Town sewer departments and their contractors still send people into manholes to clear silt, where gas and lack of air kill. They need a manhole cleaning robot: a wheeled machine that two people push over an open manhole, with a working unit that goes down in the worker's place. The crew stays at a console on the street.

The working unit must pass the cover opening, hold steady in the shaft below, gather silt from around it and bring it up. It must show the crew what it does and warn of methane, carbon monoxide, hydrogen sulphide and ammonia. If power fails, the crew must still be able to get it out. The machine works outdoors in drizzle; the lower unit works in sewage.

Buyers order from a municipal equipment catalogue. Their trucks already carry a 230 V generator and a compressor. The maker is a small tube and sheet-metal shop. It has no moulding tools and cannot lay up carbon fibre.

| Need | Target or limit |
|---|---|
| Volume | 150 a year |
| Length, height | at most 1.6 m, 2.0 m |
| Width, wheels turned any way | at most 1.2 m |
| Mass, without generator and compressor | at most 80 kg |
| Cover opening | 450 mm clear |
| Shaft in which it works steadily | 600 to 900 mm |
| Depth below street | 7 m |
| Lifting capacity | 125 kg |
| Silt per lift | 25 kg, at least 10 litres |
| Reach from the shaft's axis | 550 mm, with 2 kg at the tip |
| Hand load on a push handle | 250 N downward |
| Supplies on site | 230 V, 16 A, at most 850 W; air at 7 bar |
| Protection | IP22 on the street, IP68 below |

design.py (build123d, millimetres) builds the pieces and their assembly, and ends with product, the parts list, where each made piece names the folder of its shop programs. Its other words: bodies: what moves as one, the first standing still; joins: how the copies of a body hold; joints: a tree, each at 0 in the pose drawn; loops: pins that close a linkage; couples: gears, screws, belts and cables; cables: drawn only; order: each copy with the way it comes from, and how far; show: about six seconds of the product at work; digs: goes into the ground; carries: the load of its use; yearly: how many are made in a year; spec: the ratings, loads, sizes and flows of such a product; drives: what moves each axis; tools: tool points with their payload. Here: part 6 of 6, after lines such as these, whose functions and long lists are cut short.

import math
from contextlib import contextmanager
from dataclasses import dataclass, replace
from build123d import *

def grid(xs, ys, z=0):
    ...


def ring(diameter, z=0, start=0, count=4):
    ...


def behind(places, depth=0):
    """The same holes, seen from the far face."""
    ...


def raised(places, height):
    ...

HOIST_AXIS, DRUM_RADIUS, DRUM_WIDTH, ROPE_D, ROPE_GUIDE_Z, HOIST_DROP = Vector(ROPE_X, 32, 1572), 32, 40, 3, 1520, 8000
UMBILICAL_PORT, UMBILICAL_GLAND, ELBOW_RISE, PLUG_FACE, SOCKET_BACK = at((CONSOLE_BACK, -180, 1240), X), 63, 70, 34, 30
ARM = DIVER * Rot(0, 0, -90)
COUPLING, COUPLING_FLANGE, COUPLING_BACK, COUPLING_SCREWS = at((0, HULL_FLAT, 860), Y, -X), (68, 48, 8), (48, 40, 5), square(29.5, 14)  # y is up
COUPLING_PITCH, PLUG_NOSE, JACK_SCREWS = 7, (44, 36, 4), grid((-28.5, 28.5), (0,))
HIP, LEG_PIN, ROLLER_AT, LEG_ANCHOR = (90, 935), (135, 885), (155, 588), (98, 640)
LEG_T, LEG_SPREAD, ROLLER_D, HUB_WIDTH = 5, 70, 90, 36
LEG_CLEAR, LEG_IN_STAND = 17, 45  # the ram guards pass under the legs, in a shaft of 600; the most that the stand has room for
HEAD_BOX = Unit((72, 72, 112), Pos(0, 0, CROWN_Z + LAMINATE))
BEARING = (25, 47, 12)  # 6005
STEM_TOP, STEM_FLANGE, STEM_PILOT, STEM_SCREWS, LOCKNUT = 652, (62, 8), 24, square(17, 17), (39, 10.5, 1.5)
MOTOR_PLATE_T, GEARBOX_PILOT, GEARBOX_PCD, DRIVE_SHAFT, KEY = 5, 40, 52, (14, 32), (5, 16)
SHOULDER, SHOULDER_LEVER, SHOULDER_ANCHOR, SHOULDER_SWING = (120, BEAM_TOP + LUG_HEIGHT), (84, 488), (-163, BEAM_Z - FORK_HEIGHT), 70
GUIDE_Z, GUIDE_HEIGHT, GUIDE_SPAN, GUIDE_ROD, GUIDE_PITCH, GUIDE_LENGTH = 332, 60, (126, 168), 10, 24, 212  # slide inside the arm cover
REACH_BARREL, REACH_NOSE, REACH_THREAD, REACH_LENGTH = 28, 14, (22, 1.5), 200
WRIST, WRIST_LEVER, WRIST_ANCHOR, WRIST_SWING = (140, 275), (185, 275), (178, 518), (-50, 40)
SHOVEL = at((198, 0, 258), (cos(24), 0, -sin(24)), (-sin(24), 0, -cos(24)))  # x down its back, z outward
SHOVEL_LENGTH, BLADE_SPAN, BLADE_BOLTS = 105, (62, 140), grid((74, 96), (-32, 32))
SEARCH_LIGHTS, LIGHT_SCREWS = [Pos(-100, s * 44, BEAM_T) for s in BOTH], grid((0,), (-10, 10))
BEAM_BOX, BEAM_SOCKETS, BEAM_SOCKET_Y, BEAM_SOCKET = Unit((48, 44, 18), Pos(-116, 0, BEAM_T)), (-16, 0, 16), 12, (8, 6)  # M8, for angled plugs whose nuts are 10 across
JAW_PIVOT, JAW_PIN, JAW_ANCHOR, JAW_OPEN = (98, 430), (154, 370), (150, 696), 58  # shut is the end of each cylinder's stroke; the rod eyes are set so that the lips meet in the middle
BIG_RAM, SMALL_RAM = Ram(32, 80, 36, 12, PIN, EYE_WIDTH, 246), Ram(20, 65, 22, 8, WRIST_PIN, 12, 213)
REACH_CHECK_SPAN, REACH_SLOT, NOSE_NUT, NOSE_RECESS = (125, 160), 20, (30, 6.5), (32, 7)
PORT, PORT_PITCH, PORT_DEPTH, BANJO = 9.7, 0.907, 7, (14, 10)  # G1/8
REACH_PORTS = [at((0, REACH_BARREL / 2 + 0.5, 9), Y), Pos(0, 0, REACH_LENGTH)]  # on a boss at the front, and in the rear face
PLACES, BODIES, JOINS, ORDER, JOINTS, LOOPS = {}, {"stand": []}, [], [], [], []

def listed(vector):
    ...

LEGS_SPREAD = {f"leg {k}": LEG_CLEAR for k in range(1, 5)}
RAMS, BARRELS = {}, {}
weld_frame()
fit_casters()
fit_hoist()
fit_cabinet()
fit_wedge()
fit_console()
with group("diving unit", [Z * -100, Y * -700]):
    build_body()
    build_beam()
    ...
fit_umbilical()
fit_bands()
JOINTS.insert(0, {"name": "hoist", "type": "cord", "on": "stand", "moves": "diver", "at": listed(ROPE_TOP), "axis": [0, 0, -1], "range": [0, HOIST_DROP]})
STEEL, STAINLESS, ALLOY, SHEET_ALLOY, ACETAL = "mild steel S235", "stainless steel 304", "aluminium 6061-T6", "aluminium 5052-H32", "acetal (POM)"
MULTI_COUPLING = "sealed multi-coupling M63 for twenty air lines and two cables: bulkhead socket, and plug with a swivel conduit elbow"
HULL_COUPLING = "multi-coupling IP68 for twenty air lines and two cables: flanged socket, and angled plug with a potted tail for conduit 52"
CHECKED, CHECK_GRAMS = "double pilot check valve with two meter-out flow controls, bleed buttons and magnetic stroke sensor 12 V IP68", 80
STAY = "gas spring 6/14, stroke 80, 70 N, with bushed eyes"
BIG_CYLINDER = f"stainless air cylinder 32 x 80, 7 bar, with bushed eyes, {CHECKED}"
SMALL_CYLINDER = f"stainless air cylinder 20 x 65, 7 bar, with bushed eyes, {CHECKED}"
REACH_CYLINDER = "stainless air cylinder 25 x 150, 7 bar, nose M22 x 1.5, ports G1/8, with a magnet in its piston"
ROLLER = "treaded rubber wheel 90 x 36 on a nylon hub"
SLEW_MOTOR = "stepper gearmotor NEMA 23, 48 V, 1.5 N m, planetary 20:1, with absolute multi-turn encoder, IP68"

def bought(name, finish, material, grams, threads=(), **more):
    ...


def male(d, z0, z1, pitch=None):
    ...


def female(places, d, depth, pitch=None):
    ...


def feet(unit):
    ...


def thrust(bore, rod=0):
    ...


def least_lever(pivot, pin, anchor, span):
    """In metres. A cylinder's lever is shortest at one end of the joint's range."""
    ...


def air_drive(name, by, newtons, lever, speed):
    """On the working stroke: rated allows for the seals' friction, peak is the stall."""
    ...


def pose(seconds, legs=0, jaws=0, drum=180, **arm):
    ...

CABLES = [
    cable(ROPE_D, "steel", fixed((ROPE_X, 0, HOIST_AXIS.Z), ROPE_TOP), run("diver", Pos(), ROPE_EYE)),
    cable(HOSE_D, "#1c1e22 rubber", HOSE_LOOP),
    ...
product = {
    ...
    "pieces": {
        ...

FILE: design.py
        "Red button": bought("push button 22 mm IP65 red", "#d8201c plastic", "PA6", 22, male(22, 0, -14, 1)),
        "Blue button": bought("push button 22 mm IP65 blue", "#2450b0 plastic", "PA6", 22, male(22, 0, -14, 1)),
        "Recovery valve": bought("key selector 22 mm IP65, 0 - I - II with spring return from II: contact 12 V 3 A and 3/2 air valve", "black plastic", "PA6", 85, male(22, 0, -14, 1)),
        "Orange button": bought("push button 22 mm IP65 orange", "#f07818 plastic", "PA6", 22, male(22, 0, -14, 1)),
        "Button nut": bought("panel nut M22 x 1", "black plastic", "PA6", 2, female([Pos(0, 0, 5)], 22, 5, 1)),
        "Lid handle": bought("bridge handle 80", "black plastic", "PA6", 18, female(behind(grid((0,), (-40, 40))), 4, 10)),
        "Stay tube": bought(STAY, "stainless", STAINLESS, 70),
        "Stay rod": bought(STAY, "chrome", STAINLESS, 35),
        "Stay bush": bought(STAY, "grey plastic", ACETAL, 1),
        "Cylinder bush": bought(BIG_CYLINDER, "grey plastic", ACETAL, 1),
        "Wrist cylinder bush": bought(SMALL_CYLINDER, "grey plastic", ACETAL, 1),
        "Cylinder barrel": bought(BIG_CYLINDER, "stainless", STAINLESS, 340 + CHECK_GRAMS),
        "Cylinder rod": bought(BIG_CYLINDER, "chrome", STAINLESS, 210),
        "Wrist cylinder barrel": bought(SMALL_CYLINDER, "#303234 paint", STAINLESS, 130 + CHECK_GRAMS),
        "Wrist cylinder rod": bought(SMALL_CYLINDER, "chrome", STAINLESS, 90),
        "Reach barrel": bought(REACH_CYLINDER, "stainless", STAINLESS, 260, male(REACH_THREAD[0], 0, -REACH_NOSE, REACH_THREAD[1]) + female(REACH_PORTS, PORT, PORT_DEPTH, PORT_PITCH)),
        "Reach valve": bought(f"band clamp 28 with {CHECKED}, piped to two banjos G1/8", "aluminium", ALLOY, CHECK_GRAMS + 25),
        "Nose nut": bought("slotted ring nut M22 x 1.5", "stainless", STAINLESS, 15, female([Pos(0, 0, NOSE_NUT[1])], REACH_THREAD[0], NOSE_NUT[1], REACH_THREAD[1])),
        "Banjo bolt": bought("banjo bolt G1/8 with bonded seals", "stainless", STAINLESS, 12, male(PORT, -BANJO[1], 1 - BANJO[1] - PORT_DEPTH, PORT_PITCH)),
        "Reach rod": bought(REACH_CYLINDER, "chrome", STAINLESS, 140, male(GUIDE_ROD, 0, -14, 1.25)),
        "Guide bush": bought("polymer plain bush 10 x 12 x 20", "grey plastic", ACETAL, 1),
        "Hanger bush": bought("polymer flanged bush 10 x 12 x 5", "grey plastic", ACETAL, 1),
        "Roller hub": bought(ROLLER, "#34383c plastic", "PA6", 60),
        "Roller tyre": bought(ROLLER, "#34383c rubber", "rubber", 110),
        "Shaft seal": bought("double-lip shaft seal 32 x 42 x 7", "black rubber", "rubber NBR", 6),
        "Circlip": bought("circlip DIN 472 47", "stainless", STAINLESS, 7),
        "Stem nut": bought("bearing lock nut with nylon insert GUK M25 x 1.5", "stainless", STAINLESS, 45, female([Pos(0, 0, LOCKNUT[1])], BEARING[0], LOCKNUT[1], LOCKNUT[2])),

        "Slew motor": bought(SLEW_MOTOR, "black paint", STEEL, 2150, female(behind(ring(GEARBOX_PCD, start=45)), 5, 10)),
        "Slew motor shaft": bought(SLEW_MOTOR, "steel", STEEL, 85),
        "Head box": bought("gas detector and junction box 12 V IP68 with RS-485, alarm contact and sealed sockets: CH4, CO, H2S, NH3, smoke", "white plastic", "PC", 380, feet(HEAD_BOX)),
        "Beam box": bought("potted input and output node 12 V, RS-485, IP68: six analogue inputs, two lamp outlets", "black plastic", "PA6", 60, feet(BEAM_BOX)),
        "Search light": bought("search light, LED 12 V 10 W IP68", "white paint", ALLOY, 50, female(behind(LIGHT_SCREWS), 4, 10)),
        "Hose clamp": bought("conduit clamp 52 with foot", "black plastic", "PA6", 70),
        "Hose saddle": bought("hose saddle with clamp for conduit 52, bend radius 156", "black plastic", "PA6", 90),
        "Hoop tie": bought("cable tie 4.8", "black plastic", "PA6", 1, flexible=True),
        "Strut tie": bought("cable tie 4.8", "black plastic", "PA6", 1, flexible=True),
        "Umbilical": bought("corrugated conduit 52, 9.6 m long, with its bundle of twenty air lines 4 x 2.5", "#1c1e22 rubber", "rubber", 3200),
        "Umbilical seal": bought(HULL_COUPLING, "black rubber", "rubber NBR", 45),
        "Hull socket": bought(HULL_COUPLING, "black plastic", "PA6", 70, female(behind(COUPLING_SCREWS) + raised(JACK_SCREWS, COUPLING_FLANGE[2]), 4, COUPLING_FLANGE[2])),
        "Hull plug": bought(HULL_COUPLING, "black plastic", "PA6", 110),
        "Hose band": bought("stainless band tie 10 wide", "stainless", STAINLESS, 8, flexible=True),
        "Umbilical socket": bought(MULTI_COUPLING, "black plastic", "PA6", 140, male(UMBILICAL_GLAND, 0, -14, 1.5)),
        "Umbilical fitting": bought(MULTI_COUPLING, "black plastic", "PA6", 200),
        "Fitting nut": bought("lock nut M63", "black plastic", "PA6", 16, female([Pos(0, 0, 8)], UMBILICAL_GLAND, 8, 1.5)),
    },
    "bodies": BODIES,
    "joins": JOINS,
    "joints": JOINTS,
    "loops": LOOPS,
    "couples": [{"follows": "hoist", "drive": "drum", "ratio": math.radians(DRUM_RADIUS), "drum": "Hoist drum-1"}],
    "drives": [
        {"joint": "drum", "by": ["Hoist-1", "Hoist drum-1"], "rated": 40, "peak": 60, "speed": 300, "brake": True},
        *[air_drive(leg, RAMS[leg], thrust(BIG_RAM.bore), least_lever(HIP, LEG_PIN, LEG_ANCHOR, (0, LEG_SPREAD)), 45) for leg in LEGS_SPREAD],
        {"joint": "slew", "by": ["Slew motor-1", "Slew motor shaft-1"], "rated": 18, "peak": 27, "speed": 45},
        air_drive("shoulder", RAMS["shoulder"], thrust(BIG_RAM.bore), least_lever(SHOULDER, SHOULDER_LEVER, SHOULDER_ANCHOR, (0, SHOULDER_SWING)), 45),
        air_drive("reach", RAMS["reach"], thrust(25, GUIDE_ROD), 1, 100),
        air_drive("wrist", RAMS["wrist 1"], 2 * thrust(SMALL_RAM.bore, SMALL_RAM.rod), least_lever(WRIST, WRIST_LEVER, WRIST_ANCHOR, WRIST_SWING), 90),  # both cylinders, on one valve
        *[air_drive(jaw, RAMS[jaw], thrust(BIG_RAM.bore), least_lever(JAW_PIVOT, JAW_PIN, JAW_ANCHOR, (0, JAW_OPEN)), 45) for jaw in ("jaw 1", "jaw 2")],
    ],
    "tools": [{"on": "Blade-1", "at": listed((ARM * SHOVEL * Pos(BLADE_SPAN[1], 0, 0)).position), "payload_kg": 2}],
    "cables": CABLES,
    "order": ORDER,
    "digs": [name for body, names in BODIES.items() if not body.startswith(("stand", "caster", "wheel", "drum", "lid", "stay")) for name in names],  # the whole diving unit goes down the manhole
    "carries": [{"on": ["Jaw back-1", "Jaw back-2"], "newtons": 250}],
    "show": [
        pose(0.8),
        pose(1, LEG_IN_STAND, 40, shoulder=45),
        pose(0.9, LEG_IN_STAND, 40, slew=25, shoulder=55, reach=120, wrist=35),
        pose(1.1, LEG_IN_STAND, 40, slew=-25, shoulder=35, reach=40, wrist=-35),
        pose(0.7, LEG_IN_STAND, 40, shoulder=25),
        pose(0.8),
        pose(0.7, drum=0),
    ],
    "spec": {"grams": 80000, "size": [1430, None, 1700], "volts": 230, "watts": 850, "ip": 22,  # the stand, with its vents; what dives is IP68
             "loads": [{"on": "Rope fork-1", "newtons": 1230, "way": [0, 0, 1]}, {"on": "Hoist-1", "newtons": 1230, "way": [0, 0, -1]},
                       {"on": "Right handlebar-1", "newtons": 250, "way": [0, 0, -1]}]},
}
